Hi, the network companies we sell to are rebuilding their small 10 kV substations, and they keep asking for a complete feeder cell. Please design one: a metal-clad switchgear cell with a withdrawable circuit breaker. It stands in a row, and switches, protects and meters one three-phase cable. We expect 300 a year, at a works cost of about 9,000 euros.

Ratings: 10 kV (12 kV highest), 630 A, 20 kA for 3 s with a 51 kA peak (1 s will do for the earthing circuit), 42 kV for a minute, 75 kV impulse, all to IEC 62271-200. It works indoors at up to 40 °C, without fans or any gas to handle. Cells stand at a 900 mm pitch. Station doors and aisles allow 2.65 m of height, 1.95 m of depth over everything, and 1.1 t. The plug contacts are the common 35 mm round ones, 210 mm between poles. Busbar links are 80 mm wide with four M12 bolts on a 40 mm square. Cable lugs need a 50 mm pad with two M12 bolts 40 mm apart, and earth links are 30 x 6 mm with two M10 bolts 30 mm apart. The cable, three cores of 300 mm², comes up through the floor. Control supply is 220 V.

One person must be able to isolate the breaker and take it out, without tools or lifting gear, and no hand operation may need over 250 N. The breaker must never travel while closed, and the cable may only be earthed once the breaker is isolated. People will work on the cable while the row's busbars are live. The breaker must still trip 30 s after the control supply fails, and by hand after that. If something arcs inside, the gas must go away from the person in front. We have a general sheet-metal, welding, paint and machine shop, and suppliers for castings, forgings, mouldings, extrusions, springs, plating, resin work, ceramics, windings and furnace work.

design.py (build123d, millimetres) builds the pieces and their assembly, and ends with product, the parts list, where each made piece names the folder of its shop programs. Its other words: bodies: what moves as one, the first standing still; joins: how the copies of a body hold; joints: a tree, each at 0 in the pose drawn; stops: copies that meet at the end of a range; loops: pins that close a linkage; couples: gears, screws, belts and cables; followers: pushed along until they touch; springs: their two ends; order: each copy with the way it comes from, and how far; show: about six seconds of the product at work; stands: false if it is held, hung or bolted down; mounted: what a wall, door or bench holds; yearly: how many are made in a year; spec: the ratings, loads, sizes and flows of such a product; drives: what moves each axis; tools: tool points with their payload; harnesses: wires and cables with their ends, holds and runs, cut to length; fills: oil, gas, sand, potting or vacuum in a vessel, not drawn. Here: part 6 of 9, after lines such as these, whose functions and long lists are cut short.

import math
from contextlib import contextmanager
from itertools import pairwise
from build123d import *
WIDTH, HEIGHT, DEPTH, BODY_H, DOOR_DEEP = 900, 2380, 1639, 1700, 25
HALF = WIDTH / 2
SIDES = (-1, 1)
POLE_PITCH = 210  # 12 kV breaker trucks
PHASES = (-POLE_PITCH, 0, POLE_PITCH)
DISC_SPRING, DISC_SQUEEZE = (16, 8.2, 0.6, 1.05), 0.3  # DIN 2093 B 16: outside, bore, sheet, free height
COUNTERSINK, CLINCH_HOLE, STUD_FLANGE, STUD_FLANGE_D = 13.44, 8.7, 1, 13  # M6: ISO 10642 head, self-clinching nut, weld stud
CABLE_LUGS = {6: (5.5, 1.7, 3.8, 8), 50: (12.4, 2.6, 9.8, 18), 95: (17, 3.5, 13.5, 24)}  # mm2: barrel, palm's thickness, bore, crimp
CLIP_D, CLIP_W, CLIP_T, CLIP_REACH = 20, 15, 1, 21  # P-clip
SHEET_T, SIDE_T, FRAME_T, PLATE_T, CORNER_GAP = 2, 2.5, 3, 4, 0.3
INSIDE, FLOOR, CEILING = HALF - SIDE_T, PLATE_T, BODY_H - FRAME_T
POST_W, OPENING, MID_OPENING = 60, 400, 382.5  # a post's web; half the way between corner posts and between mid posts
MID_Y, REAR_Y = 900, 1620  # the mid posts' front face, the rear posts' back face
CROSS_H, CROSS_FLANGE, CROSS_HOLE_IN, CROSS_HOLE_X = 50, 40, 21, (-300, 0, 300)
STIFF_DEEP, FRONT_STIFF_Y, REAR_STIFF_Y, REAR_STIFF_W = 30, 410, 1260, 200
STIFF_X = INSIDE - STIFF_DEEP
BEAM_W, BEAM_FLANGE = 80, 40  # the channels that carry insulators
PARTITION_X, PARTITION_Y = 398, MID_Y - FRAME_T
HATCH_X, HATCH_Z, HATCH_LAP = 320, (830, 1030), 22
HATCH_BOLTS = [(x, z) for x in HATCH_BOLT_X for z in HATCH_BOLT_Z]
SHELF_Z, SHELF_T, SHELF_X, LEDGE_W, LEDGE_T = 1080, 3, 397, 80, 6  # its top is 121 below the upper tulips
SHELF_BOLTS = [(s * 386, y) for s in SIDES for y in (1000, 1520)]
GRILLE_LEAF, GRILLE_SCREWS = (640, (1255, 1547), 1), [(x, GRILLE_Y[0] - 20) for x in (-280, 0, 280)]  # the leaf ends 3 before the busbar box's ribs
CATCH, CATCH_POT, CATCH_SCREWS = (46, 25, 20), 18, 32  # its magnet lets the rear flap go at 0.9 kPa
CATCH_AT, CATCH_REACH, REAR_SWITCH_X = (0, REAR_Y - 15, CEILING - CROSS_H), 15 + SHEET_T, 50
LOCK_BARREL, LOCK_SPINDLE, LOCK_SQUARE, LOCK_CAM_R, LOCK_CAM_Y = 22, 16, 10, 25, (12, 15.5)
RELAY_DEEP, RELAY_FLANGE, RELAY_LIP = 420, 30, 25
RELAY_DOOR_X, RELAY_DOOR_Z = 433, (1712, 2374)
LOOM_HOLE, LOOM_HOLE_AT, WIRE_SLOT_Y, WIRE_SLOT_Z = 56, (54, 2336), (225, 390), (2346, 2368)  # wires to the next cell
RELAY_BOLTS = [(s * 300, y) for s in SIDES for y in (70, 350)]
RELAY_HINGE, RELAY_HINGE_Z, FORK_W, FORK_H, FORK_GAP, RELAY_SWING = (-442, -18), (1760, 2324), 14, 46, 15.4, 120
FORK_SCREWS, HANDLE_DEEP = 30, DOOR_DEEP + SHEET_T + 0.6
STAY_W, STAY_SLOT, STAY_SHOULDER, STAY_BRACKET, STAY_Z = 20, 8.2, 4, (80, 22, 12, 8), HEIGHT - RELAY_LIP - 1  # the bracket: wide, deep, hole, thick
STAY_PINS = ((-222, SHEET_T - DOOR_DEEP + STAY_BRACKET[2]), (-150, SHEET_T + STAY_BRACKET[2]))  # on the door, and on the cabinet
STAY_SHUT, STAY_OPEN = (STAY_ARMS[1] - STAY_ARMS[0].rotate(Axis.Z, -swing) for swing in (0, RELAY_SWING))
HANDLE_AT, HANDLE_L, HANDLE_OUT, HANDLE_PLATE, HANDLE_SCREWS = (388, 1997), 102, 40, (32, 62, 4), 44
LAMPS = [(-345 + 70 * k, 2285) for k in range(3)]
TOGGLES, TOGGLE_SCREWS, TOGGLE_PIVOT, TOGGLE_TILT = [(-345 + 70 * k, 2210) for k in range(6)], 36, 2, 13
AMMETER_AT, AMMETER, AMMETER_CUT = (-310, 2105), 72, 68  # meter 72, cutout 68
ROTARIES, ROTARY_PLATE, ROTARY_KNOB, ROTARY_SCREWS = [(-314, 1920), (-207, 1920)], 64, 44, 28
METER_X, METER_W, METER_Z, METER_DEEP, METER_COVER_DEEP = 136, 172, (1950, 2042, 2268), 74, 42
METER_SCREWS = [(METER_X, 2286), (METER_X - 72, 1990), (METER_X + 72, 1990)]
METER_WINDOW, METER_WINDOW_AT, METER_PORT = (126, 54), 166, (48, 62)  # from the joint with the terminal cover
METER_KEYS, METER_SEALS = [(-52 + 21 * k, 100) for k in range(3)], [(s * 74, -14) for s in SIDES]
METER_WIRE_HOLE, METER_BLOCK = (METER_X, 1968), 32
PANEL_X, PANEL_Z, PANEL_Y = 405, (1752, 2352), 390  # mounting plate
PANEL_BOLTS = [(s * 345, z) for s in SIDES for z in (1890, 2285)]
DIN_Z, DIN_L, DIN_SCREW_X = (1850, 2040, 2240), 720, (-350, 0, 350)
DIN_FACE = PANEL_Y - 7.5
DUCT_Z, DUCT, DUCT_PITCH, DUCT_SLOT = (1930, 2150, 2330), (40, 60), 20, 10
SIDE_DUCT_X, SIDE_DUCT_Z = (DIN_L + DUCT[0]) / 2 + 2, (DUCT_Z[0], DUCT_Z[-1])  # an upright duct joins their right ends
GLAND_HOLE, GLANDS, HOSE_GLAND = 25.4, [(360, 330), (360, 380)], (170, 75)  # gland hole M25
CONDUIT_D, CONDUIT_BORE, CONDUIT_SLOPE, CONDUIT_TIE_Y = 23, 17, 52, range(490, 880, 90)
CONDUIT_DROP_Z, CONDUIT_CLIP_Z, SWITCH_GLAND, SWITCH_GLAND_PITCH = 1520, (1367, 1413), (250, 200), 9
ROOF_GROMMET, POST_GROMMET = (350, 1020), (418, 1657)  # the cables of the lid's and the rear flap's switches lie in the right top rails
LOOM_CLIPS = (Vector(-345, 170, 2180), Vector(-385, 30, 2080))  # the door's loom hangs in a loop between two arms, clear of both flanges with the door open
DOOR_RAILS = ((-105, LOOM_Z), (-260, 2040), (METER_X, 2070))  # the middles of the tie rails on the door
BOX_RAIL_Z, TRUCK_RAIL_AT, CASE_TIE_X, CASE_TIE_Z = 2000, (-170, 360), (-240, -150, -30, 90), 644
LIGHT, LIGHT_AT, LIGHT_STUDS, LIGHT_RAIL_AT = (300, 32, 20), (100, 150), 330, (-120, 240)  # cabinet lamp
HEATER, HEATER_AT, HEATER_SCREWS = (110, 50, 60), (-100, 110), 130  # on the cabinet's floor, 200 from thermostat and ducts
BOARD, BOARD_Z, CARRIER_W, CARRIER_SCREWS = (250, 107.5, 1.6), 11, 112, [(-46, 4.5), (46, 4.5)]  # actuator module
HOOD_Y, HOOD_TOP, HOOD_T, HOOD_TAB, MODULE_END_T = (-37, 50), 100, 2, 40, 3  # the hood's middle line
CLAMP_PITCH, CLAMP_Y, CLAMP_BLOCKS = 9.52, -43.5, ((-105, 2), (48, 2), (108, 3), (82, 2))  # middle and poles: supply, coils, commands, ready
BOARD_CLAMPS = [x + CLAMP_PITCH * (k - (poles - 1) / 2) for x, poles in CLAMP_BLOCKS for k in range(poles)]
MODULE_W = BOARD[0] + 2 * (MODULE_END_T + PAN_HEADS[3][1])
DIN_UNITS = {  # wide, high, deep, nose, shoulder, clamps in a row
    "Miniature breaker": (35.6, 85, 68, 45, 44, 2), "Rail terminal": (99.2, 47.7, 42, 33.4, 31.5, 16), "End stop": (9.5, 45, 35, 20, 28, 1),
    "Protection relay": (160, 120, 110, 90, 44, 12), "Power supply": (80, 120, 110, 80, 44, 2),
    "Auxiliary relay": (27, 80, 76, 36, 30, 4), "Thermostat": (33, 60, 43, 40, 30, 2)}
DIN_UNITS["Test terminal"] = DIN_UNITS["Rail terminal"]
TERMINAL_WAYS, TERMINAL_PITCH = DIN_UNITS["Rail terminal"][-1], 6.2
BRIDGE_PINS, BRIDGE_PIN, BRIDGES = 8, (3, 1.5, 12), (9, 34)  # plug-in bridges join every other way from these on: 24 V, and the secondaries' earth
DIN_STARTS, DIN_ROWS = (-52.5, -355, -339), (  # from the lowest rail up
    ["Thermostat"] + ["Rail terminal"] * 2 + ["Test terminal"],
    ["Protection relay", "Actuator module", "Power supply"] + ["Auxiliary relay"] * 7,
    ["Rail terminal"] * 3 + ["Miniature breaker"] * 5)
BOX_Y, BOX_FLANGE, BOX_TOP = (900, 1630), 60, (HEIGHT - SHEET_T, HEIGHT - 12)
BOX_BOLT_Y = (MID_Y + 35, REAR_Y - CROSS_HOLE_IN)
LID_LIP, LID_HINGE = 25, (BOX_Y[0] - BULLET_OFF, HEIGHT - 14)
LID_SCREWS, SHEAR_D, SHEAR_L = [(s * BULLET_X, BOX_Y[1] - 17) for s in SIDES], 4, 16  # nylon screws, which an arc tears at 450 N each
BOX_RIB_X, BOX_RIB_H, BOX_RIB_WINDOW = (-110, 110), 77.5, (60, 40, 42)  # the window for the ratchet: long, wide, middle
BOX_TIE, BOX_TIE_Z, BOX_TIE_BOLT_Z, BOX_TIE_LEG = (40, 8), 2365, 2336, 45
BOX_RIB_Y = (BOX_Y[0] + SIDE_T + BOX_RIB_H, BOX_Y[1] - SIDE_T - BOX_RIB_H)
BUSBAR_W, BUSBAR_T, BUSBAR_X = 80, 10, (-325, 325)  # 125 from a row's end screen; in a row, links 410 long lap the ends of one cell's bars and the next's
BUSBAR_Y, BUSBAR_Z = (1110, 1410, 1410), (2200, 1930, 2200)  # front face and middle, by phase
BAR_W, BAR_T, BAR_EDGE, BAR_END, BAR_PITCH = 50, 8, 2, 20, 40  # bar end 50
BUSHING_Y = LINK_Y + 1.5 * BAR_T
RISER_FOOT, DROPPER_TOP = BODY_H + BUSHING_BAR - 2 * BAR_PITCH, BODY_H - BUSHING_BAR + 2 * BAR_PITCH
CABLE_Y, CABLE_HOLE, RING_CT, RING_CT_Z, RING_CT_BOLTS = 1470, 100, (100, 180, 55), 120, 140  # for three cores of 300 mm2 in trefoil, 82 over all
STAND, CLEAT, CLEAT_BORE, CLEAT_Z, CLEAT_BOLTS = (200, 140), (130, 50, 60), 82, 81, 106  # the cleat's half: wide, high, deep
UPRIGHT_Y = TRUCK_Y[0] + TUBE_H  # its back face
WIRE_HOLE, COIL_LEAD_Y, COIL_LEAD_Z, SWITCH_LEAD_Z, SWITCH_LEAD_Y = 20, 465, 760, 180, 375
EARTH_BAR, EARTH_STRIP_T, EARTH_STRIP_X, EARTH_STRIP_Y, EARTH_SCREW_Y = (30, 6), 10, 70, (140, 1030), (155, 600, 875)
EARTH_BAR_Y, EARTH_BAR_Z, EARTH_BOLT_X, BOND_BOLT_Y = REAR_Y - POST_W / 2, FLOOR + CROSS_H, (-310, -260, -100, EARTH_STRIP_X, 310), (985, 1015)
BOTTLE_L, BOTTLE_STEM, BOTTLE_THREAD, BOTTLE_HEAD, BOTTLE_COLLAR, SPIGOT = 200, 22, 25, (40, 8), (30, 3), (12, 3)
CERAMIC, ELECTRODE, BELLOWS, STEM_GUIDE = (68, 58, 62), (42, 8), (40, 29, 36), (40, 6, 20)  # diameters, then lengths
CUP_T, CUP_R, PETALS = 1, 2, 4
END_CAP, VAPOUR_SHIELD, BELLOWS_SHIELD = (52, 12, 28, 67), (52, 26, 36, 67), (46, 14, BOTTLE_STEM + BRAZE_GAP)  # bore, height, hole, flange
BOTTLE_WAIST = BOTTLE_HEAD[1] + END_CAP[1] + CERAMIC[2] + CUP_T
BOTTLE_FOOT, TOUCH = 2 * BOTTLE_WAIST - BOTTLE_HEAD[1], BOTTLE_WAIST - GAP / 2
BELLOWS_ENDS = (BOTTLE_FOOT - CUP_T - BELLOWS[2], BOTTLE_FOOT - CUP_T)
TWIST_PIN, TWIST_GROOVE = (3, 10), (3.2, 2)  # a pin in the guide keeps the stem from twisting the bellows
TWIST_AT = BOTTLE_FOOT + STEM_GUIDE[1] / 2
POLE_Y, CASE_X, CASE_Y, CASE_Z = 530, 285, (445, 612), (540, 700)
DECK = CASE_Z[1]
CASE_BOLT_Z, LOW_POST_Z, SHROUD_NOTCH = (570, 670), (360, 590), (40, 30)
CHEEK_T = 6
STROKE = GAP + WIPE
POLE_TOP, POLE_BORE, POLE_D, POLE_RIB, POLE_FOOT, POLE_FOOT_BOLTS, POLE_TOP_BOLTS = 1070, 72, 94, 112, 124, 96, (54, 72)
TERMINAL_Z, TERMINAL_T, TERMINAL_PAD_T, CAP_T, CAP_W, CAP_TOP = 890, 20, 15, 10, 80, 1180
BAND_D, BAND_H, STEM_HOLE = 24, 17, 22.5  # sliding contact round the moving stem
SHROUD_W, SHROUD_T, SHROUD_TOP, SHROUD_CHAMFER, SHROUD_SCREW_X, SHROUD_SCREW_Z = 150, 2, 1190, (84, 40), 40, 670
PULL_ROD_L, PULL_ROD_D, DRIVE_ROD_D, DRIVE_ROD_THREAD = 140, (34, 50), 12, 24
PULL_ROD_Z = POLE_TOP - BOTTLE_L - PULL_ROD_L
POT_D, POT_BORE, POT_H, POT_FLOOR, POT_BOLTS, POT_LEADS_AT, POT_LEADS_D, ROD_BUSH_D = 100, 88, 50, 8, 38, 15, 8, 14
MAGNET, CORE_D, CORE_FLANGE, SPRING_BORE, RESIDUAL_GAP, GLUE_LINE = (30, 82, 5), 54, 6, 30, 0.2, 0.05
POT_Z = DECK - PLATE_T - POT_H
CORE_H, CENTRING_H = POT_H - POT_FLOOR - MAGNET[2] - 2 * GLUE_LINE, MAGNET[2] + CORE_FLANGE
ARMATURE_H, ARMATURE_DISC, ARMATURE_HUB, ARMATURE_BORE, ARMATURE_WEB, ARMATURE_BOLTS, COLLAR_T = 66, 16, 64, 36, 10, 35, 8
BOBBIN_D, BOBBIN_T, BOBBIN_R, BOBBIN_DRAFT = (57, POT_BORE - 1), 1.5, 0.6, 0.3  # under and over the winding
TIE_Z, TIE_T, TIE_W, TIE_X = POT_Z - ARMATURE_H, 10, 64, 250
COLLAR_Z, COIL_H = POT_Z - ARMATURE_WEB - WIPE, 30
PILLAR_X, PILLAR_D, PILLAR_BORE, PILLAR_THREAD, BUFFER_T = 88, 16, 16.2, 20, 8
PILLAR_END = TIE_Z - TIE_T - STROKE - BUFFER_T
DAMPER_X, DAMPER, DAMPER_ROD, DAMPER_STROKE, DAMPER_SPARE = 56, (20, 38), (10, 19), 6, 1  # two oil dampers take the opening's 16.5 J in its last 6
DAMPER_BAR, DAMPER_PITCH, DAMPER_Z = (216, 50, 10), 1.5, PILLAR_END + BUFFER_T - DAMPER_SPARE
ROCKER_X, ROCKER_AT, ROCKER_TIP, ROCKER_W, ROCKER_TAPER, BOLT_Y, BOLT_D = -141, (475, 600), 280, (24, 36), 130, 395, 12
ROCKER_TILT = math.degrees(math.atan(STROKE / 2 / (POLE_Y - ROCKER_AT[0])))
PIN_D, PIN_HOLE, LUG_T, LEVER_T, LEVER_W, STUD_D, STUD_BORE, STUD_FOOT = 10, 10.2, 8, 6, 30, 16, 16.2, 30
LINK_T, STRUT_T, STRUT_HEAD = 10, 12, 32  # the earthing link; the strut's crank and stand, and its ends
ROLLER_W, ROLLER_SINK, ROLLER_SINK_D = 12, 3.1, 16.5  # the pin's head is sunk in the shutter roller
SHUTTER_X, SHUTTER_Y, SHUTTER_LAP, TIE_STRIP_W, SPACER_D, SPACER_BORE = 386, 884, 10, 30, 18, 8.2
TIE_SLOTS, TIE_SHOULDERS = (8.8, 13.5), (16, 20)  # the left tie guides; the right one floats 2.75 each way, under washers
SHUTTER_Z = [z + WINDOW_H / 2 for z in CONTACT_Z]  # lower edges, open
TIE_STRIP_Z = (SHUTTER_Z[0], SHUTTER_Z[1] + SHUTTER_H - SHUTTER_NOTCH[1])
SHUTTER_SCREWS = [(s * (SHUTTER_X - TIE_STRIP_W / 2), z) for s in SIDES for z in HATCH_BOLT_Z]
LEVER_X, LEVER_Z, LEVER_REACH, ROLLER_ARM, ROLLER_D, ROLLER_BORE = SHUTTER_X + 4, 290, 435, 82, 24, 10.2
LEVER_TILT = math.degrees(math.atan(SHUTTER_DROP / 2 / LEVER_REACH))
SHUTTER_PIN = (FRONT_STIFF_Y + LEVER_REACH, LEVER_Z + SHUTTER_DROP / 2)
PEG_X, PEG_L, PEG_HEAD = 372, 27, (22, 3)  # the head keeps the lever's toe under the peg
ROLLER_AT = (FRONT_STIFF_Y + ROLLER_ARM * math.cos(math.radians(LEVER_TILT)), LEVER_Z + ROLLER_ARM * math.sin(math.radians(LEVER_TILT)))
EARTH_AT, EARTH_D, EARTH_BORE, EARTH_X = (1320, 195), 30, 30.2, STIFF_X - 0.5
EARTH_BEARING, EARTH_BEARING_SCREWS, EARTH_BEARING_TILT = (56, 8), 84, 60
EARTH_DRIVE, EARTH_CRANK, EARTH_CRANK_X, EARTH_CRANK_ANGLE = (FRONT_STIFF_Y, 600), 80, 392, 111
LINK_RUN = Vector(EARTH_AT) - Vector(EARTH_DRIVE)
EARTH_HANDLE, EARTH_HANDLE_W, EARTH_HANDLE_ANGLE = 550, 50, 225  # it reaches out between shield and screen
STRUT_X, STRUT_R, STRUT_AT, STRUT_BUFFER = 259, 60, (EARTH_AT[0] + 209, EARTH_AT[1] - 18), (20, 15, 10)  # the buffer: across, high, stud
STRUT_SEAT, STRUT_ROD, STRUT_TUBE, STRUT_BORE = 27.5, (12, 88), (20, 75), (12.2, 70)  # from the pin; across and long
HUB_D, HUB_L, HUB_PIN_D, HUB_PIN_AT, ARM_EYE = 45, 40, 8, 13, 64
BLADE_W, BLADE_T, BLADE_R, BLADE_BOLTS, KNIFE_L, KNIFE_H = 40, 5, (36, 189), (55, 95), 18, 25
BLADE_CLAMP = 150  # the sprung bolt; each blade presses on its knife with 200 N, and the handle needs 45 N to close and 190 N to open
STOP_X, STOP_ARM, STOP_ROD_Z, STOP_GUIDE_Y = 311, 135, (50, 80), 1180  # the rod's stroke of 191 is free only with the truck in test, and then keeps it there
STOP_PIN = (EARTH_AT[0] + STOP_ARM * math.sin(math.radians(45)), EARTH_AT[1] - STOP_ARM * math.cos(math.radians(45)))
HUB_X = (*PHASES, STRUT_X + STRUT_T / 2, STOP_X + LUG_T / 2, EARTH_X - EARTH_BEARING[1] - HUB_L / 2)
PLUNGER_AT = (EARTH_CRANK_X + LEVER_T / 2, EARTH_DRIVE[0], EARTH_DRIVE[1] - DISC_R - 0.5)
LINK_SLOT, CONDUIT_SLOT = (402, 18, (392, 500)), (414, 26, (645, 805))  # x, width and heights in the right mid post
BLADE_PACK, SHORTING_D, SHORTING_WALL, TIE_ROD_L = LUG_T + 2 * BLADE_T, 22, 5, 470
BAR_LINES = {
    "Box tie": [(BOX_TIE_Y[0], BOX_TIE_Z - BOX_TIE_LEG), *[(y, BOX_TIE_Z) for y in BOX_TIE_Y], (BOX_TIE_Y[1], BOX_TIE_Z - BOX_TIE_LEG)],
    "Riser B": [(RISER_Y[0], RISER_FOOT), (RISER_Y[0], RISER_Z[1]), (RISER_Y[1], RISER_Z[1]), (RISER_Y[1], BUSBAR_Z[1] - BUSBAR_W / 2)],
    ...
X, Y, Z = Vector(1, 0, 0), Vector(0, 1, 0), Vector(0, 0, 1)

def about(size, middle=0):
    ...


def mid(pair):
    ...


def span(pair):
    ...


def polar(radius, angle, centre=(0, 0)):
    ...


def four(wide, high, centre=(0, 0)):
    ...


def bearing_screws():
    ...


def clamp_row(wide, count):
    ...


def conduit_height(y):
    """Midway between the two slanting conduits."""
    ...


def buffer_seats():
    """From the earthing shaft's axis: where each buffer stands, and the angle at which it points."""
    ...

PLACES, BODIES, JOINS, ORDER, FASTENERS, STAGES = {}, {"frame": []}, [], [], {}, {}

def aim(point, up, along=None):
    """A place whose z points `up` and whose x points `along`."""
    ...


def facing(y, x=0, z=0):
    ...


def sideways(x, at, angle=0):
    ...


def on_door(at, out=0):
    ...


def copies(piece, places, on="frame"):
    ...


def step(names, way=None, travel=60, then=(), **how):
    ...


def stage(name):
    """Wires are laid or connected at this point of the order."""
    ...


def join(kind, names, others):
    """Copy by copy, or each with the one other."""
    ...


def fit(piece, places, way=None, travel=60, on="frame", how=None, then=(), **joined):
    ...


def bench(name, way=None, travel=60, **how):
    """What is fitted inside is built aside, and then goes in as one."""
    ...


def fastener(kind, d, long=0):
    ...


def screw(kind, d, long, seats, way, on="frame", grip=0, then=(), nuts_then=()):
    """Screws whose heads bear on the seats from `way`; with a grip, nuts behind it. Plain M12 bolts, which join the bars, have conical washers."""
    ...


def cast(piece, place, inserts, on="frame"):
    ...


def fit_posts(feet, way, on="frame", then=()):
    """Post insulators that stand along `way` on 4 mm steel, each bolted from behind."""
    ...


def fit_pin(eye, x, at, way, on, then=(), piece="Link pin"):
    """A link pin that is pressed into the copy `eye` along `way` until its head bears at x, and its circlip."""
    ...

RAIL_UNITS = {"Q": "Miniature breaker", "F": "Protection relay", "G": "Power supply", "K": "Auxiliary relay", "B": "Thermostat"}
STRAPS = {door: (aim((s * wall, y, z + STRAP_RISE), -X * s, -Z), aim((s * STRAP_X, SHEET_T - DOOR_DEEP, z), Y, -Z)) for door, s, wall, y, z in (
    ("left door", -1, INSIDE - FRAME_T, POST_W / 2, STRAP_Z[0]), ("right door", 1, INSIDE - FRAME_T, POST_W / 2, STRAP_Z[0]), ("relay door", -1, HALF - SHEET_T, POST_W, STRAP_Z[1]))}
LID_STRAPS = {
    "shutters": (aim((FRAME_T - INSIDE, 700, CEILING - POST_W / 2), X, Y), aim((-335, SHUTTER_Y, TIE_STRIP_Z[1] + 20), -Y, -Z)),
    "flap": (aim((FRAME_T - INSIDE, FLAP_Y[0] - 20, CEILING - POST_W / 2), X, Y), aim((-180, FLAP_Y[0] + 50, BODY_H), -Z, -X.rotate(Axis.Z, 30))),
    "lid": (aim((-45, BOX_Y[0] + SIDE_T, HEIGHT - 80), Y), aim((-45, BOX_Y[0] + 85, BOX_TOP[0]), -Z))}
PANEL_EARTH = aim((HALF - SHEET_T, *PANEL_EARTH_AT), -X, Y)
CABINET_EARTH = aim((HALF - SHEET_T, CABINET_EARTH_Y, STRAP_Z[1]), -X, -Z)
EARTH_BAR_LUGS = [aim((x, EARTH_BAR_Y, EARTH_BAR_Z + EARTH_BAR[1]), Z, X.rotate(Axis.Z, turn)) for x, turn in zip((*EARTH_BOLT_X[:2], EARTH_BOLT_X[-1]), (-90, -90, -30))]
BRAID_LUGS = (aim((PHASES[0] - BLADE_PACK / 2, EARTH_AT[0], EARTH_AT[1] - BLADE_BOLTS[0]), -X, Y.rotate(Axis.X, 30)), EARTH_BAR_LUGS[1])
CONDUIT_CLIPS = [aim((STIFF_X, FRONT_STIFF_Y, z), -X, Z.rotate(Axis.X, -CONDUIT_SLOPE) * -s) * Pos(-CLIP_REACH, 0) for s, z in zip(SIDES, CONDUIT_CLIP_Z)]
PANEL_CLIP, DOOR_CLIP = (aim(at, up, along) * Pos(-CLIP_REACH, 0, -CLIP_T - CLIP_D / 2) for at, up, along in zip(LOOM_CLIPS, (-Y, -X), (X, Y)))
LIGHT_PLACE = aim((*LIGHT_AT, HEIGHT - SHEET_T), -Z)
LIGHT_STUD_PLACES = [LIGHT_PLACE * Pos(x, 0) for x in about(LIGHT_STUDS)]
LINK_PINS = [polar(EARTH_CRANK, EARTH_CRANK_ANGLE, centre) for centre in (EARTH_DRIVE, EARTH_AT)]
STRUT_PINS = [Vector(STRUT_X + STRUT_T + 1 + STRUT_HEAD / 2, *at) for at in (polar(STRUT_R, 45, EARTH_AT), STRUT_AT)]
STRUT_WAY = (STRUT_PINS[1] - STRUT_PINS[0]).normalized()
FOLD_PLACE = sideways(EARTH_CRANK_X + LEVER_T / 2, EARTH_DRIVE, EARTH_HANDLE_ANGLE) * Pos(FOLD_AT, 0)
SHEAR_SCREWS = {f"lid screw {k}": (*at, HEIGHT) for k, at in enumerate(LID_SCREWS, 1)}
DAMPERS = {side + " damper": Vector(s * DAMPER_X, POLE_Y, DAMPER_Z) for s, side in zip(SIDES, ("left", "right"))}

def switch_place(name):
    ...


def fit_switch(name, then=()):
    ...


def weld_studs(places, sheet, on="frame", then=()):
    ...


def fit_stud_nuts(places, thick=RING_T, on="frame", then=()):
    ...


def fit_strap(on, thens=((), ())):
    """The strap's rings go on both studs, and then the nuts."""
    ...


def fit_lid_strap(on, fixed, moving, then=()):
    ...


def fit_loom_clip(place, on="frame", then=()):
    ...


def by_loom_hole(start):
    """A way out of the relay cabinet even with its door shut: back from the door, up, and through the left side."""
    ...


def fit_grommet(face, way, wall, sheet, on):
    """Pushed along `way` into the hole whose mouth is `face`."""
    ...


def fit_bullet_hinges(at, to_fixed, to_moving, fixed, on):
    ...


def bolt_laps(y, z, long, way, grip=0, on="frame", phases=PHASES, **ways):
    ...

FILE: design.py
def fit_earthing():
    shaft, handle = "earthing shaft", "earthing handle"
    backs = (STIFF_X - EARTH_BEARING[1], STIFF_X)  # of the bearings
    fit("Stop rod", sideways(STOP_X + LUG_T + 1, (STOP_PIN[0], 0)), Y, 50, "stop rod", then=[-20 * X, 45 * Z, 750 * Y])
    for at, angle in buffer_seats():
        way = Y.rotate(Axis.X, angle)
        fit("Strut buffer", aim(Vector(STRUT_X + STRUT_T / 2, *EARTH_AT) + (0, *at), way), way, 15)
    with bench("earthing switch", Z, 20, then=[36 * Y, 230 * Z, 74 * Y, WIDTH * X]):
        spindle = fit("Earthing shaft", Pos(0, *EARTH_AT), on=shaft)
        arms = [("Blade arm", x - LUG_T / 2, -90) for x in PHASES] + [("Strut crank", STRUT_X, 45), ("Stop lever", STOP_X, -45), ("Shaft crank", EARTH_CRANK_X, EARTH_CRANK_ANGLE)]
        for k, (x, (piece, face, angle)) in enumerate(zip(HUB_X, arms)):
            with bench(f"earthing hub {k + 1}", X, EARTH_X - x + HUB_L):
                hub = fit("Shaft hub", Pos(x, *EARTH_AT), on=shaft)
                fit(piece, sideways(face, EARTH_AT, angle), X, on=shaft, weld=hub)
        fit("Spring pin 8x45", [facing(EARTH_AT[0] + HUB_D / 2, x - HUB_PIN_AT, EARTH_AT[1]) for x in HUB_X], Y, on=shaft, press=spindle)
        fit("Clamp collar", sideways(EARTH_BEARING[1] + 0.3 - backs[0], EARTH_AT), -X, on=shaft, clamp=spindle)
        for s, back in zip(SIDES, backs):
            fit("Earthing blade", [sideways(x + s * (LUG_T + BLADE_T) / 2 - BLADE_T / 2, EARTH_AT, -90) for x in PHASES], -Z, 100, shaft)
            fit("Shaft bearing", aim((s * back, *EARTH_AT), -X * s, Y.rotate(Axis.X, EARTH_BEARING_TILT)), X * s)
        fit("Bearing spacer", sideways(-STIFF_X, EARTH_AT, EARTH_BEARING_TILT), -X)
        inner, outer = ((EARTH_AT[0], EARTH_AT[1] - r) for r in BLADE_BOLTS)
        screw("Flange bolt", 10, 30, [(x - BLADE_PACK / 2, *outer) for x in PHASES], -X, shaft, BLADE_PACK)
        for s, piece in zip(SIDES, (fastener("Bolt", 8, 35), fastener("Lock nut", 8))):
            seats = [aim((x + s * BLADE_PACK / 2, EARTH_AT[0], EARTH_AT[1] - BLADE_CLAMP), X * s) for x in PHASES]
            fit("Disc spring", seats, X * s, 40, shaft)
            fit(piece, [seat * Pos(0, 0, DISC_SPRING[3] - DISC_SQUEEZE) for seat in seats], X * s, 40, shaft)
        fit("Shorting tube", [sideways(x + BLADE_PACK / 2, inner) for x in PHASES[:2]], Y, on=shaft)
        fit("Tie rod", sideways(TIE_ROD_L / 2 - 1, inner), -X, TIE_ROD_L + 200, shaft)
        fit("Braid lug M10", BRAID_LUGS[0], -X, on=shaft)
        for s, palm in zip(SIDES, (CABLE_LUGS[95][1], 0)):
            fit(fastener("Flange nut", 10), aim((s * (POLE_PITCH + BLADE_PACK / 2 + palm), *inner), X * s), X * s, 20, shaft)
    for s, back, long in zip(SIDES, backs, (25, 16)):
        screw("Countersunk screw", 6, long, [(s * (back - EARTH_BEARING[1]), *p) for p in bearing_screws()], -X * s, then=[(long - 36) * s * X])
    fit_pin("Stop lever-1", STOP_X, STOP_PIN, X, shaft, piece="Earthing pin")
    fit_switch("earthing switch sensor", then=[150 * Z])
    with bench("strut", Z, 100):  # it goes in squeezed in a clamp
        fit("Strut rod", aim(STRUT_PINS[0], STRUT_WAY), on="strut rod")
        fit("Strut spring", aim(STRUT_PINS[0] + STRUT_WAY * STRUT_SEAT, STRUT_WAY), STRUT_WAY, 100, "strut rod")
        fit("Strut tube", aim(STRUT_PINS[1], -STRUT_WAY), STRUT_WAY, 100, "strut tube")
    for eye, at, on in zip(("Strut crank-1", "Strut stand-1"), STRUT_PINS, (shaft, "frame")):
        fit_pin(eye, STRUT_X, (at.Y, at.Z), X, on, piece="Strut pin")
    slope = math.degrees(math.atan2(LINK_RUN.Y, LINK_RUN.X))
    threaded = {"turn": {"at": [OPENING, EARTH_AT[0] - 50, 0], "axis": [0, 0, -1], "angle": 0.25},
                "path": [[0, 0, 10], [-0.4, *polar(-100, slope)], [-4.1, 0, 0], [-1.95, *polar(-490, slope)], [-100, 0, 0]]}
    fit("Earthing link", sideways(EARTH_CRANK_X + LEVER_T + 1, LINK_PINS[0], slope), on="earthing link", how=threaded)
    with bench(handle, -X):
        lever = fit("Earthing handle", sideways(EARTH_CRANK_X, EARTH_DRIVE, EARTH_HANDLE_ANGLE), on=handle)
        fit("Earthing grip", FOLD_PLACE, -X, 20, "earthing grip")
        fit("Spring pin 3x40", FOLD_PLACE * aim((0, -20, 0), Y), FOLD_PLACE.y_axis.direction, on=handle, press=lever)
    fit("Circlip 16", aim((EARTH_CRANK_X - 0.25, *EARTH_DRIVE), -X), -X, 5, snap=["Handle stud-1"])
    for eye, at, on in zip(("Earthing handle-1", "Shaft crank-1"), LINK_PINS, (handle, shaft)):
        fit_pin(eye, EARTH_CRANK_X, at, X, on, [120 * Y], "Earthing pin")
    step(copies("Plunger body", Pos(PLUNGER_AT)) + copies("Plunger pin", Pos(PLUNGER_AT), "plunger"), -Z, 40, [-60 * X])
    join("glue", ["Plunger body-1"], ["Plunger block-1"])  # thread-locking compound


def fit_earth_bars():
    thick, palms = EARTH_BAR[1], (CABLE_LUGS[50][1], CABLE_LUGS[95][1])
    fit("Earth strip", Pos(EARTH_STRIP_X, 0, FLOOR), -Y, 140, then=[60 * Z])
    screw("Countersunk screw", 6, 14, [(EARTH_STRIP_X, y, FLOOR + EARTH_STRIP_T) for y in EARTH_SCREW_Y], Z)
    fit("Earth bar", Pos(0, EARTH_BAR_Y, EARTH_BAR_Z), Z)
    fit("Earth bond", Pos(EARTH_STRIP_X, 0, 0), Y.rotate(Axis.X, 4.5), 700, how={"turn": {"at": [0, *BAR_LINES["Earth bond"][0]], "axis": [1, 0, 0], "angle": 4.5}})
    screw("Flange bolt", 6, 20, [(EARTH_STRIP_X, y, FLOOR + EARTH_STRIP_T + thick) for y in BOND_BOLT_Y], Z, then=[100 * Z])
    for piece, place in zip(("Cable lug M8", "Braid lug M8"), EARTH_BAR_LUGS):
        fit(piece, place, Z)
    stage("earth bar")
    for x, under in zip(EARTH_BOLT_X, (*palms, 0, thick)):  # the free bolt takes the cable's screen
        bolt_earth_bar(x, under)


def bolt_earth_bar(x, under, aside=-26):
    pack = EARTH_BAR[1] + under
    screw("Flange bolt", 8, 25, [(x, EARTH_BAR_Y, EARTH_BAR_Z + pack)], Z, grip=pack + FRAME_T, nuts_then=[aside * X, -29 * Y, 100 * Z])


def fit_cable_cleat():
    deep = CLEAT[2]
    for s in SIDES:
        fit("Cleat half", aim((0, CABLE_Y, CLEAT_Z), Y * s), -X, 12, then=[(45 - 30 * s) * Y, 8 * Z, 250 * Y])
    screw("Flange bolt", 8, 140, [(x, CABLE_Y + deep, CLEAT_Z) for x in about(CLEAT_BOLTS)], Y, grip=2 * deep + FRAME_T)


def left_face(s, x, thick):
    return x if s > 0 else -x - thick


def fit_shutters():
    fit("Earthed shelf", Pos(0, 0, SHELF_Z), Y, 760)
    screw("Serrated bolt", 6, 12, [(*p, SHELF_Z + SHELF_T) for p in SHELF_BOLTS], Z)  # they earth the shelf
    fit("Relief panel", Pos(0, 0, BODY_H), Z)
    screw("Pan screw", 4, 8, [(*p, BODY_H + GRILLE_LEAF[2]) for p in GRILLE_SCREWS], Z)
    fit("Hatch", facing(PARTITION_Y, 0, mid(HATCH_Z)), -Y)
    screw("Flange bolt", 6, 12, [(x, PARTITION_Y - SHEET_T, z) for x, z in HATCH_BOLTS], -Y)
    fit("Shutter spacer", [facing(PARTITION_Y, *p) for p in SHUTTER_SCREWS], -Y)
    with bench("shutters", -X, 25, then=[-115 * Z, -MID_Y * Y], turn={"at": [SHUTTER_X, SHUTTER_Y - 12, 0], "axis": [0, 0, 1], "angle": 20}):  # askew through the front
        plates = fit("Shutter", [aim((0, SHUTTER_Y + SHEET_T, z), Y, -X) for z in SHUTTER_Z], on="shutters")
        ties = [fit(piece, aim((s * (SHUTTER_X - TIE_STRIP_W / 2), SHUTTER_Y, mid(TIE_STRIP_Z)), Y, X * s), -Y, on="shutters", weld=plates[:1])[0] for s, piece in zip(SIDES, ("Shutter tie", "Floating tie"))]
        join("weld", ties, plates[1:])
        weld_studs(LID_STRAPS["shutters"][1:2], plates[1:], "shutters")
        lugs = fit("Shutter lug", [sideways(left_face(s, PEG_X, LUG_T), SHUTTER_PIN) for s in SIDES], -Y, on="shutters", weld=ties)
        for s, eye in zip(SIDES, lugs):
            fit("Shutter peg", aim((s * PEG_X, *SHUTTER_PIN), X * s), X * s, on="shutters", weld=[eye])
    fit("Shutter washer", [aim((x, PARTITION_Y - TIE_SHOULDERS[1], z), Y) for x, z in SHUTTER_SCREWS if x > 0], -Y, 30)
    for s, long in zip(SIDES, TIE_SHOULDERS):
        fit(f"Shoulder screw 8x{long}", [facing(PARTITION_Y, x, z) for x, z in SHUTTER_SCREWS if x * s > 0], -Y, long + 14)
    fit_strap("shutters", [[-200 * Z]] * 2)


def fit_shutter_levers():
    for k, s, lever in zip((1, 2), SIDES, ("left lever", "right lever")):
        with bench(lever, -X * s, 35, turn={"at": [0, FRONT_STIFF_Y, LEVER_Z], "axis": [-1, 0, 0], "angle": 10}):
            plate = fit("Shutter lever", sideways(left_face(s, LEVER_X, LEVER_T), (FRONT_STIFF_Y, LEVER_Z), LEVER_TILT), on=lever)
            fit("Lever hub", aim((s * LEVER_X, FRONT_STIFF_Y, LEVER_Z), X * s), X * s, on=lever, weld=plate)
        fit("Circlip 16", aim((s * (LEVER_X - 0.25), FRONT_STIFF_Y, LEVER_Z), -X * s), -X * s, 5, snap=[f"Lever stud-{k}"])
        inner = LEVER_X - ROLLER_W - 0.1
        fit("Shutter roller", aim((s * inner, *ROLLER_AT), X * s), -X * s, 30, lever)
        fit_pin(f"Shutter lever-{k}", s * (inner + ROLLER_SINK - 0.1), ROLLER_AT, X * s, lever, [60 * Z], "Roller pin")


def fit_busbar_box():
    walls = (("Box front wall", facing(BOX_Y[0]), Y, (0,)), ("Box rear wall", aim((0, BOX_Y[1], 0), Y, -X), -Y, (1, 2)))
    for (piece, place, inward, phases), rib_y, bolt_y, beneath in zip(walls, BOX_RIB_Y, BOX_BOLT_Y, (FRAME_T, 2 * FRAME_T)):
        with bench(piece.lower(), Z if inward == Y else Y, 100):
            wall = fit(piece, place)
            fit("Box rib", [aim((x, rib_y, 0), inward, Z) for x in BOX_RIB_X], inward, weld=wall)
            if inward == Y:
                fit("Lid switch plate", switch_place("lid switch"), inward, weld=wall)
                fit("Long tie rail", aim((ROOF_GROMMET[0], BOX_Y[0] + SIDE_T, BOX_RAIL_Z), Y, Z), inward, weld=wall)
                sockets = fit_bullet_hinges(LID_HINGE, Y, -Y, wall, "lid")
                lid = fit("Box lid", Pos(0, LID_HINGE[0], HEIGHT), Z, on="lid")
                join("weld", sockets, lid)
                fit_lid_strap("lid", wall, lid)
            else:
                fit("Lid buffer", [Pos(*p, BOX_TOP[1]) for p in LID_SCREWS], Z, glue=wall)
            fit_posts([(x, rib_y, BUSBAR_Z[k]) for k in phases for x in BOX_RIB_X], inward, then=[-17.5 * inward, BEAM_W * X])
        screw("Flange bolt", 8, 20, [(x, bolt_y, BODY_H + SIDE_T) for x in CROSS_HOLE_X], Z, grip=SIDE_T + beneath, then=[60 * inward], nuts_then=[70 * inward, -80 * Z])
    for k, (letter, x, inward) in enumerate(zip("ABC", PHASES, (Y, -Y, -Y))):
        face = BUSBAR_Y[k] + BUSBAR_T * (inward == Y)
        fit("Busbar " + letter, facing(BUSBAR_Y[k] + BUSBAR_T / 2, 0, BUSBAR_Z[k]), X, 760)
        screw("Bolt", 12, 30, [(u, face, BUSBAR_Z[k]) for u in BOX_RIB_X], inward)
        fit("Riser " + letter, Pos(x, 0, 0), Z, 110)
        bolt_laps(face + inward.Y * BAR_T, BUSBAR_Z[k], 40, inward, BAR_T + BUSBAR_T, phases=[x], nuts_then=[-100 * Z])
        bolt_laps(BUSHING_Y - inward.Y * 1.5 * BAR_T, RISER_FOOT + BAR_PITCH, 40, -inward, 2 * BAR_T, phases=[x])
    for s, x in zip(SIDES, BOX_RIB_X):
        fit("Box tie", Pos(x, 0, 0), X * s, BEAM_W)
        for y, inward in zip(BOX_RIB_Y, (Y, -Y)):
            screw("Flange bolt", 8, 16, [(x, y - inward.Y * PLATE_T, BOX_TIE_BOLT_Z)], -inward, then=[-22 * inward, BEAM_W * s * X, 120 * inward])
    fit_switch("lid switch")
    for name, seat in SHEAR_SCREWS.items():
        fit("Shear screw", Pos(seat), Z, SHEAR_L + 2, name)


def fit_actuator_module(at):
    def close_end(s):
        fit("Module end", at * sideways(s * (BOARD[0] + MODULE_END_T) / 2, (0, 0)), X * s, 20)
        screw("Pan screw", 3, 12, [(at * Pos(s * (BOARD[0] / 2 + MODULE_END_T), *p)).position for p in CARRIER_SCREWS], X * s)

    fit("Board carrier", at)
    close_end(-1)
    fit("Actuator board", at * Pos(0, 0, BOARD_Z), X, BOARD[0] + 10)
    fit("Module hood", at, X, BOARD[0] + 10)
    close_end(1)


def clamp(name):
    """The copy that has this clamp, the middle of the clamp's mouth, and the way out of it."""
    copy, number = map(int, name[1:].split(":"))
    if name[0] == "A":
        return "Actuator board-1", (PLACES["Actuator board"][0] * Pos(BOARD_CLAMPS[number - 1], CLAMP_Y, BOARD[2] + 4)).position, -Z
    if name[0] == "X":
        before, way = divmod(copy - 1, TERMINAL_WAYS)
        blocks = [piece for row in DIN_ROWS for piece in row if piece.endswith("terminal")][:before + 1]
        unit, copy, number = blocks[-1], blocks.count(blocks[-1]), 2 * way + number
    else:
        unit = RAIL_UNITS[name[0]]
    (wide, high, _, _, shoulder, clamps), side = DIN_UNITS[unit], SIDES[number % 2]
    return f"{unit}-{copy}", PLACES[unit][copy - 1].position + (clamp_row(wide, clamps)[(number - 1) // 2], -0.55 * shoulder, side * high / 2), Z * side


def fit_rail_row(rail, x, z, row):
    for piece in ["End stop", *row, "End stop"]:
        wide = DIN_UNITS[piece][0] if piece in DIN_UNITS else MODULE_W
        place, travel = facing(DIN_FACE, x + wide / 2, z), round(DIN_L / 2 - x) + 10
        if piece in DIN_UNITS:
            fit(piece, place, X, travel, **({"clamp": [rail]} if piece == "End stop" else {}))
        else:
            with bench("actuator module", X, travel):
                fit_actuator_module(place)
        x += wide


def fit_relay_cabinet():
    back_y = RELAY_DEEP - SHEET_T
    with bench("relay cabinet", Z):
        floor = fit("Cabinet floor", aim((0, 0, BODY_H), -Z, -X))
        sides = [fit(piece, sideways(s * HALF, (0, 0)), X * s, weld=floor)[0] for s, piece in zip(SIDES, ("Left cabinet side", "Right cabinet side"))]
        back = fit("Cabinet back", facing(back_y, 0, (BODY_H + HEIGHT) / 2), Z, 700)
        join("weld", sides, back)
        top = fit("Cabinet top", Pos(0, 0, HEIGHT), Z)
        join("weld", sides, top)
        weld_studs(STRAPS["relay door"][:1], sides[:1])
        weld_studs([PANEL_EARTH, CABINET_EARTH], sides[1:])
        weld_studs(LIGHT_STUD_PLACES, top)
        fit("Stay bracket", Pos(*STAY_PINS[1], STAY_Z), -Z, weld=top)
        fit("Short tie rail", aim((*LIGHT_RAIL_AT, HEIGHT - SHEET_T), -Z, Y), -Z, weld=top)
        fit("Panel pillar", [facing(back_y - SHEET_T, *p) for p in PANEL_BOLTS], -Y, weld=back)
        with bench("relay panel", -Y, 450):
            fit("Mounting plate", facing(PANEL_Y))
            rails = fit("DIN rail", [facing(PANEL_Y, 0, z) for z in DIN_Z], -Y)
            ducts = fit("Wire duct", [facing(PANEL_Y, 0, z) for z in DUCT_Z], -Y)
            for heights, floor_t in ((DIN_Z, 1), (DUCT_Z, 2)):
                screw("Pan screw", 4, 8, [(x, PANEL_Y - floor_t, z) for x in DIN_SCREW_X for z in heights], -Y)
            for row in zip(rails, DIN_STARTS, DIN_Z, DIN_ROWS):
                fit_rail_row(*row)
            side_duct = fit("Side duct", aim((SIDE_DUCT_X, PANEL_Y, mid(SIDE_DUCT_Z)), -Y, Z), -Y)
            screw("Pan screw", 4, 8, [(SIDE_DUCT_X, PANEL_Y - 2, z) for z in SIDE_DUCT_Z], -Y)
            for way in BRIDGES:
                block_copy, mouth, _ = clamp(f"X{way}:1")
                fit("Terminal bridge", facing(DIN_FACE - DIN_UNITS["Rail terminal"][2], mouth.X, DIN_Z[0]), -Y, 20, press=[block_copy])
            stage("panel")
            fit_loom_clip(PANEL_CLIP)
            fit("Duct cover", [facing(PANEL_Y - DUCT[1], 0, z) for z in DUCT_Z], -Y, 10, snap=ducts)
            fit("Side duct cover", aim((SIDE_DUCT_X, PANEL_Y - DUCT[1], mid(SIDE_DUCT_Z)), -Y, Z), -Y, 10, snap=side_duct)
        screw("Flange bolt", 6, 12, [(x, PANEL_Y, z) for x, z in PANEL_BOLTS], -Y)
        fit("Cabinet lamp", LIGHT_PLACE * Pos(0, 0, STUD_FLANGE), -Z)
        fit(fastener("Flange nut", 6), [place * Pos(0, 0, STUD_FLANGE + 2) for place in LIGHT_STUD_PLACES], -Z)
        stage("cabinet")
        fit_stud_nuts([PANEL_EARTH])
    screw("Serrated bolt", 8, 16, [(*p, BODY_H + SHEET_T) for p in RELAY_BOLTS], Z, grip=SHEET_T + FRAME_T, then=[30 * Z])
    fit("Cabinet heater", Pos(*HEATER_AT, BODY_H + SHEET_T), Z, 40, then=[-200 * Y])
    screw("Pan screw", 4, 10, [(x, HEATER_AT[1], BODY_H + SHEET_T + 2) for x in about(HEATER_SCREWS, HEATER_AT[0])], Z)
    over_screen = [200 * Y, -200 * Z]
    fit("Conduit gland", [aim((*p, CEILING), -Z) for p in GLANDS], -Z, then=over_screen)
    fit("Conduit gland", aim((*HOSE_GLAND, CEILING), -Z), -Z, 100)
    fit("Cable gland", aim((*SWITCH_GLAND, CEILING), -Z), -Z, then=over_screen)
    fit("Gland nut", [Pos(*p, BODY_H + SHEET_T) for p in GLANDS + [HOSE_GLAND, SWITCH_GLAND]], Z, 40)
    fit_switch("flap switch", then=[-150 * Z])
    fit_switch("door switch")
    fit_switch("rear flap switch")
    fit("Magnetic catch", aim(CATCH_AT, -Z, -X), -Z)
    screw("Pan screw", 4, 10, [Vector(CATCH_AT) + (x, 0, -4) for x in about(CATCH_SCREWS)], -Z)
    fit("Earth lug M8", EARTH_BAR_LUGS[2], Z)
    stage("cell")
    fit_stud_nuts([CABINET_EARTH])
    bolt_earth_bar(EARTH_BOLT_X[-1], CABLE_LUGS[6][1], 30)
    for place in CONDUIT_CLIPS:
        fit("Conduit clip", place * Pos(0, 0, STUD_FLANGE), -X)
    fit_stud_nuts(CONDUIT_CLIPS, 2 * CLIP_T)
    fit("Cable tie", [aim((CONDUIT_SLOT[0], y, conduit_height(y)), Y.rotate(Axis.X, -CONDUIT_SLOPE)) for y in CONDUIT_TIE_Y], how={"in_place": "tied"}, tie=["Conduit stay-1"])


def door_screws(d, long, points, out, on, grip=0, **ways):
    screw("Pan screw", d, long, [(x, -DOOR_DEEP - out, z) for x, z in points], -Y, on, grip, **ways)

def fit_relay_door():
    on, tongue_y = "relay door", HANDLE_DEEP - DOOR_DEEP + span(LOCK_CAM_Y)
    hinges = [Pos(*RELAY_HINGE, z) for z in RELAY_HINGE_Z]
    forks = fit("Hinge fork", hinges, -Y)
    screw("Pan screw", 4, 10, [(RELAY_HINGE[0], SHEET_T, v) for z in RELAY_HINGE_Z for v in about(FORK_SCREWS, z)], Y)
    with bench("relay door", -X, 20, then=[-200 * Y], turn={"at": [RELAY_DOOR_X, 0, BODY_H], "axis": [0, 0, 1], "angle": 2}):
        door = fit("Relay door", on_door((0, 0)), on=on)
        fit("Hinge lug", hinges, -X, on=on, weld=door)
        fit("Door stay bracket", Pos(*STAY_PINS[0], STAY_Z), Y, on=on, weld=door)
        weld_studs(STRAPS[on][1:], door, on)
        fit("Door loom arm", DOOR_CLIP, Y, on=on, weld=door)
        for size, (x, z), along in zip(("Long", "Short", "Short"), DOOR_RAILS, (X, Z, Z)):
            fit(size + " tie rail", aim((x, SHEET_T - DOOR_DEEP, z), Y, along), Y, on=on, weld=door)
        fit_grommet(on_door(METER_WIRE_HOLE).position, Y, SHEET_T, door, on)
        for colour, at in zip(("Green", "Yellow", "Red"), LAMPS):
            step(copies(colour + " lamp", on_door(at), on) + copies(colour + " lens", on_door(at), on), -Y)
            join("weld", [colour + " lens-1"], [colour + " lamp-1"])  # ultrasonic
        fit("Lamp nut", [on_door(at, -SHEET_T - 5) for at in LAMPS], Y, on=on)
        for k, at in enumerate(TOGGLES):
            step(copies("Toggle case", on_door(at), on) + copies("Toggle lever", on_door(at, TOGGLE_PIVOT) * Rot(TOGGLE_TILT, 0, 0), f"toggle {k + 1}"), Y)
        door_screws(3, 8, [(x, v) for x, z in TOGGLES for v in about(TOGGLE_SCREWS, z)], 0, on)
        meter = [copies("Ammeter " + piece, on_door(AMMETER_AT), on)[0] for piece in ("case", "dial", "glass")]
        step(meter, -Y)
        join("glue", meter[2:], meter[:1])
        fit("Ammeter clip", on_door(AMMETER_AT, -SHEET_T), Y, on=on, clamp=meter[:1])
        fit("Rotary body", [on_door(at, -SHEET_T) for at in ROTARIES], Y, on=on)
        fit("Rotary plate", [on_door(at) for at in ROTARIES], -Y, on=on)
        door_screws(4, 12, [(u, z) for x, z in ROTARIES for u in about(ROTARY_SCREWS, x)], 2, on)
        for k, at in enumerate(ROTARIES):
            fit("Rotary knob", on_door(at), -Y, on=f"knob {k + 1}")
        meter = on_door((METER_X, METER_Z[1]))
        step(copies("Meter case", meter, on) + copies("Meter display", meter * Pos(0, METER_WINDOW_AT, METER_DEEP - 3), on) + copies("Meter key", [meter * Pos(*p, METER_DEEP - 2) for p in METER_KEYS], on), -Y)
        door_screws(4, 12, METER_SCREWS, 3, on, 3 + SHEET_T)
        fit("Handle housing", on_door(HANDLE_AT), -Y, on=on)
        door_screws(4, 12, [(HANDLE_AT[0], z) for z in about(HANDLE_SCREWS, HANDLE_AT[1])], HANDLE_PLATE[2], on, HANDLE_PLATE[2] + SHEET_T)
        fit("Door handle", on_door(HANDLE_AT), -Y, on="handle")
        fit("Handle tongue", facing(tongue_y, *HANDLE_AT), Y, 20, "handle")
        screw("Flange bolt", 6, 10, [(HANDLE_AT[0], tongue_y, HANDLE_AT[1])], Y, "handle")
        fit("Door stay", aim((*STAY_PINS[0], STAY_Z - STAY_SHOULDER), Z, STAY_SHUT), -Z, 20, "door stay")
        fit("Shoulder screw 8x4", aim((*STAY_PINS[0], STAY_Z), -Z), -Z, 20, on)
    fit("Grooved pin 6x45", [Pos(*RELAY_HINGE, z - 22.5) for z in RELAY_HINGE_Z], Z, press=forks)
    fit("Shoulder screw 8x4", aim((*STAY_PINS[1], STAY_Z), -Z), -Z, 20, then=[(LOOM_HOLE_AT[0] - STAY_PINS[1][1]) * Y, -HALF * X])
    stage("door hung")
    fit_loom_clip(DOOR_CLIP, on, by_loom_hole(LOOM_CLIPS[1] - Y * CLIP_REACH / 2))
    fit_strap(on, [by_loom_hole((stud * Pos(0, 0, 60)).position) for stud in STRAPS[on]])
    fit("Meter cover", meter, -Y, on=on)
    door_screws(4, 10, [(METER_X + u, METER_Z[1] + v) for u, v in METER_SEALS], METER_COVER_DEEP, on)


def fit_interrupter(k):
    moving = "contact " + "ABC"[k]

    def stack(piece, deep, way=-Z, on="truck", **joined):
        return fit(piece, aim((PHASES[k], POLE_Y, POLE_TOP - deep), way), -Z, 100, on, **joined)

    with bench("bottle " + "ABC"[k]):  # stacked in a jig, and brazed shut in the vacuum furnace
        stem = stack("Fixed stem", 0)
        cap = stack("End cap", BOTTLE_HEAD[1], braze=stem)
        ceramic = stack("Ceramic tube", BOTTLE_WAIST - CUP_T, Z, braze=cap)
        shield = stack("Vapour shield", BOTTLE_WAIST - VAPOUR_SHIELD[1], braze=ceramic)
        stack("Fixed electrode", TOUCH - ELECTRODE[1], braze=stem)
        contact = stack("Moving electrode", TOUCH + ELECTRODE[1], Z, moving)
        shield = stack("Vapour shield", BOTTLE_WAIST + VAPOUR_SHIELD[1], Z, braze=shield)
        ceramic = stack("Ceramic tube", BOTTLE_WAIST + CUP_T, braze=shield)
        stem = stack("Moving stem", 0, on=moving, braze=contact)
        stack("Bellows shield", BELLOWS_ENDS[0] - CUP_T, on=moving, braze=stem)
        bellows = stack("Bellows", BELLOWS_ENDS[1], Z)
        cap = stack("End cap", BOTTLE_FOOT, Z, braze=ceramic)
        join("braze", bellows, cap)
    guide = stack("Stem guide", BOTTLE_FOOT, glue=cap)
    tip = (PHASES[k] + BOTTLE_STEM / 2 - TWIST_GROOVE[1] + 0.2, POLE_Y, POLE_TOP - TWIST_AT)
    fit("Spring pin 3x10", aim(tip, X), X, 20, "truck", press=guide)


def fit_pole(k):
    x, moving = PHASES[k], "contact " + "ABC"[k]
    with bench("pole " + "ABC"[k], Z):
        terminal = fit("Lower terminal", Pos(x, POLE_Y, TERMINAL_Z), on="truck")
        fit("Terminal pad", Pos(x, CASE_Y[1], TERMINAL_Z), Y, on="truck", solder=terminal)  # silver brazed
        inserts = fit("Insert M8", [aim((*p, DECK), -Z) for p in four(POLE_FOOT_BOLTS, POLE_FOOT_BOLTS, (x, POLE_Y))], -Z, on="truck")
        inserts += fit("Insert M6", [Pos(*p, POLE_TOP) for p in four(*POLE_TOP_BOLTS, (x, POLE_Y))], Z, on="truck")
        cast("Pole housing", Pos(x, POLE_Y, DECK), terminal + inserts, "truck")
        fit("Contact band", Pos(x, POLE_Y, TERMINAL_Z + TERMINAL_T / 2 - BAND_H), Z, 220, "truck", press=terminal)
        with bench("interrupter " + "ABC"[k], Z, 220):
            fit_interrupter(k)
        fit("Upper terminal", Pos(x, POLE_Y, POLE_TOP), Z, on="truck")
        screw("Flange bolt", 10, 30, [(x, POLE_Y, POLE_TOP + CAP_T)], Z, "truck")
        screw("Flange bolt", 6, 20, [(*p, POLE_TOP + CAP_T) for p in four(*POLE_TOP_BOLTS, (x, POLE_Y))], Z, "truck")
        with bench("insulating rod " + "ABC"[k], -Z, 220):
            ends = fit("Insert M12", aim((x, POLE_Y, PULL_ROD_Z), -Z), on=moving) + fit("Insert M10", Pos(x, POLE_Y, PULL_ROD_Z + PULL_ROD_L), Z, on=moving)
            cast("Insulating rod", Pos(x, POLE_Y, PULL_ROD_Z), ends, moving)
            screwed = fit("Stud M10x35", Pos(x, POLE_Y, PULL_ROD_Z + PULL_ROD_L + 19), Z, on=moving, glue=ends[1:])  # thread-locking compound
        join("glue", screwed, [f"Moving stem-{k + 1}"])
    return ends[:1]


def fit_breaker():
    def poles(z):
        return [Pos(x, POLE_Y, z) for x in PHASES]

    def round_poles(pitch, z):
        return [(*p, z) for x in PHASES for p in four(pitch, pitch, (x, POLE_Y))]

    def pillars(z):
        return [(s * PILLAR_X, POLE_Y, z) for s in SIDES]

    lug_x, tie_pin = ROCKER_X + LEVER_T + 1, (POLE_Y, ROCKER_AT[1] + STROKE / 2)
    coil_z = POT_Z + CORE_H - CORE_FLANGE - COIL_H
    case = fit("Drive case", Pos(0, POLE_Y, DECK), on="truck")
    cheeks = [fit(side + " case cheek", aim((s * CASE_X, UPRIGHT_Y, mid(CASE_Z)), Z * s, X * s), X * s, on="truck", weld=case) for s, side in zip(SIDES, ("Left", "Right"))]
    fit("Rocker hanger", sideways(lug_x, ROCKER_AT, 90), -Z, 170, "truck", weld=case)
    fit("Switch hanger", switch_place("breaker switch"), -Z, 170, "truck", weld=case)
    fit("Open switch plate", switch_place("open switch"), -Y, on="truck", weld=case)
    fit_switch("breaker switch")
    fit_grommet((-CASE_X - CHEEK_T, COIL_LEAD_Y, POT_Z + POT_LEADS_AT), X, CHEEK_T, cheeks[0], "truck")
    fit_posts([(x, CASE_Y[1], LOW_POST_Z[1]) for x in PHASES], Y, "truck")
    for k, x in enumerate(PHASES):
        with bench("actuator " + "ABC"[k], -Z, 170):
            pot = fit("Actuator pot", Pos(x, POLE_Y, POT_Z), on="truck")
            fit("Rod bush", Pos(x, POLE_Y, POT_Z + POT_H - POT_FLOOR), Z, on="truck", press=pot)
            fit("Centring ring", Pos(x, POLE_Y, POT_Z + POT_H - POT_FLOOR - CENTRING_H), -Z, on="truck", glue=pot)
            magnet = fit("Ring magnet", Pos(x, POLE_Y, POT_Z + CORE_H + GLUE_LINE), -Z, on="truck", glue=pot)
            core = fit("Actuator core", Pos(x, POLE_Y, POT_Z), -Z, on="truck", glue=magnet)
            with bench("coil " + "ABC"[k], -Z):
                bobbin = fit("Coil bobbin", Pos(x, POLE_Y, coil_z), on="truck", glue=core)
                fit("Actuator coil", Pos(x, POLE_Y, coil_z + BOBBIN_T), on="truck", how={"in_place": "wound"}, glue=bobbin)
    screw("Flange bolt", 6, 10, round_poles(POT_BOLTS, DECK), Z, "truck")
    rod_ends = [fit_pole(k) for k in range(len(PHASES))]
    screw("Flange bolt", 8, 16, round_poles(POLE_FOOT_BOLTS, DECK - PLATE_T), -Z, "truck")
    fit("Opening spring", poles(POT_Z), -Z, 170, "truck")
    fit("Armature", poles(POT_Z), -Z, 120, "armatures")
    for letter, place, end in zip("ABC", poles(COLLAR_Z), rod_ends):
        fit("Drive rod", place, -Z, 220, "contact " + letter, glue=end)  # thread-locking compound
    fit("Contact spring", poles(TIE_Z), -Z, 100, "armatures")
    fit("Guide pillar", [Pos(p) for p in pillars(PILLAR_END)], -Z, 170, "truck")
    screw("Flange bolt", 8, 16, pillars(DECK), Z, "truck")
    with bench("tie beam", -Z, 100):
        beam = fit("Tie beam", Pos(0, POLE_Y, TIE_Z), on="armatures")
        fit("Tie lug", sideways(lug_x, tie_pin, -90), Z, on="armatures", weld=beam)
    screw("Flange bolt", 6, 25, round_poles(ARMATURE_BOLTS, TIE_Z - TIE_T), -Z, "armatures")
    fit("Buffer", [Pos(p) for p in pillars(PILLAR_END)], -Z, on="truck")
    carrier = fit("Damper bar", Pos(0, POLE_Y, PILLAR_END), -Z, on="truck")
    screw("Flange bolt", 8, 25, pillars(PILLAR_END - DAMPER_BAR[2]), -Z, "truck")
    for name, nose in DAMPERS.items():
        body = copies("Damper body", Pos(nose), "truck")
        step(body + copies("Damper rod", Pos(nose + Z * (DAMPER_STROKE + DAMPER_SPARE - DAMPER_ROD[1])), name), -Z)
        join("glue", body, carrier)  # thread-locking compound
    fit("Rocker", sideways(ROCKER_X, ROCKER_AT, ROCKER_TILT), -Y, 120, "rocker")
    fit_pin("Rocker hanger-1", lug_x + LUG_T, ROCKER_AT, -X, "truck")
    fit_pin("Tie lug-1", lug_x + LUG_T, tie_pin, -X, "armatures", [50 * Y])
    fit("Pole shroud", poles(DECK), Z, 550, "truck")
    screw("Flange bolt", 6, 10, [(x + s * SHROUD_SCREW_X, CASE_Y[0] - SHROUD_T, SHROUD_SCREW_Z) for x in PHASES for s in SIDES], -Y, "truck")
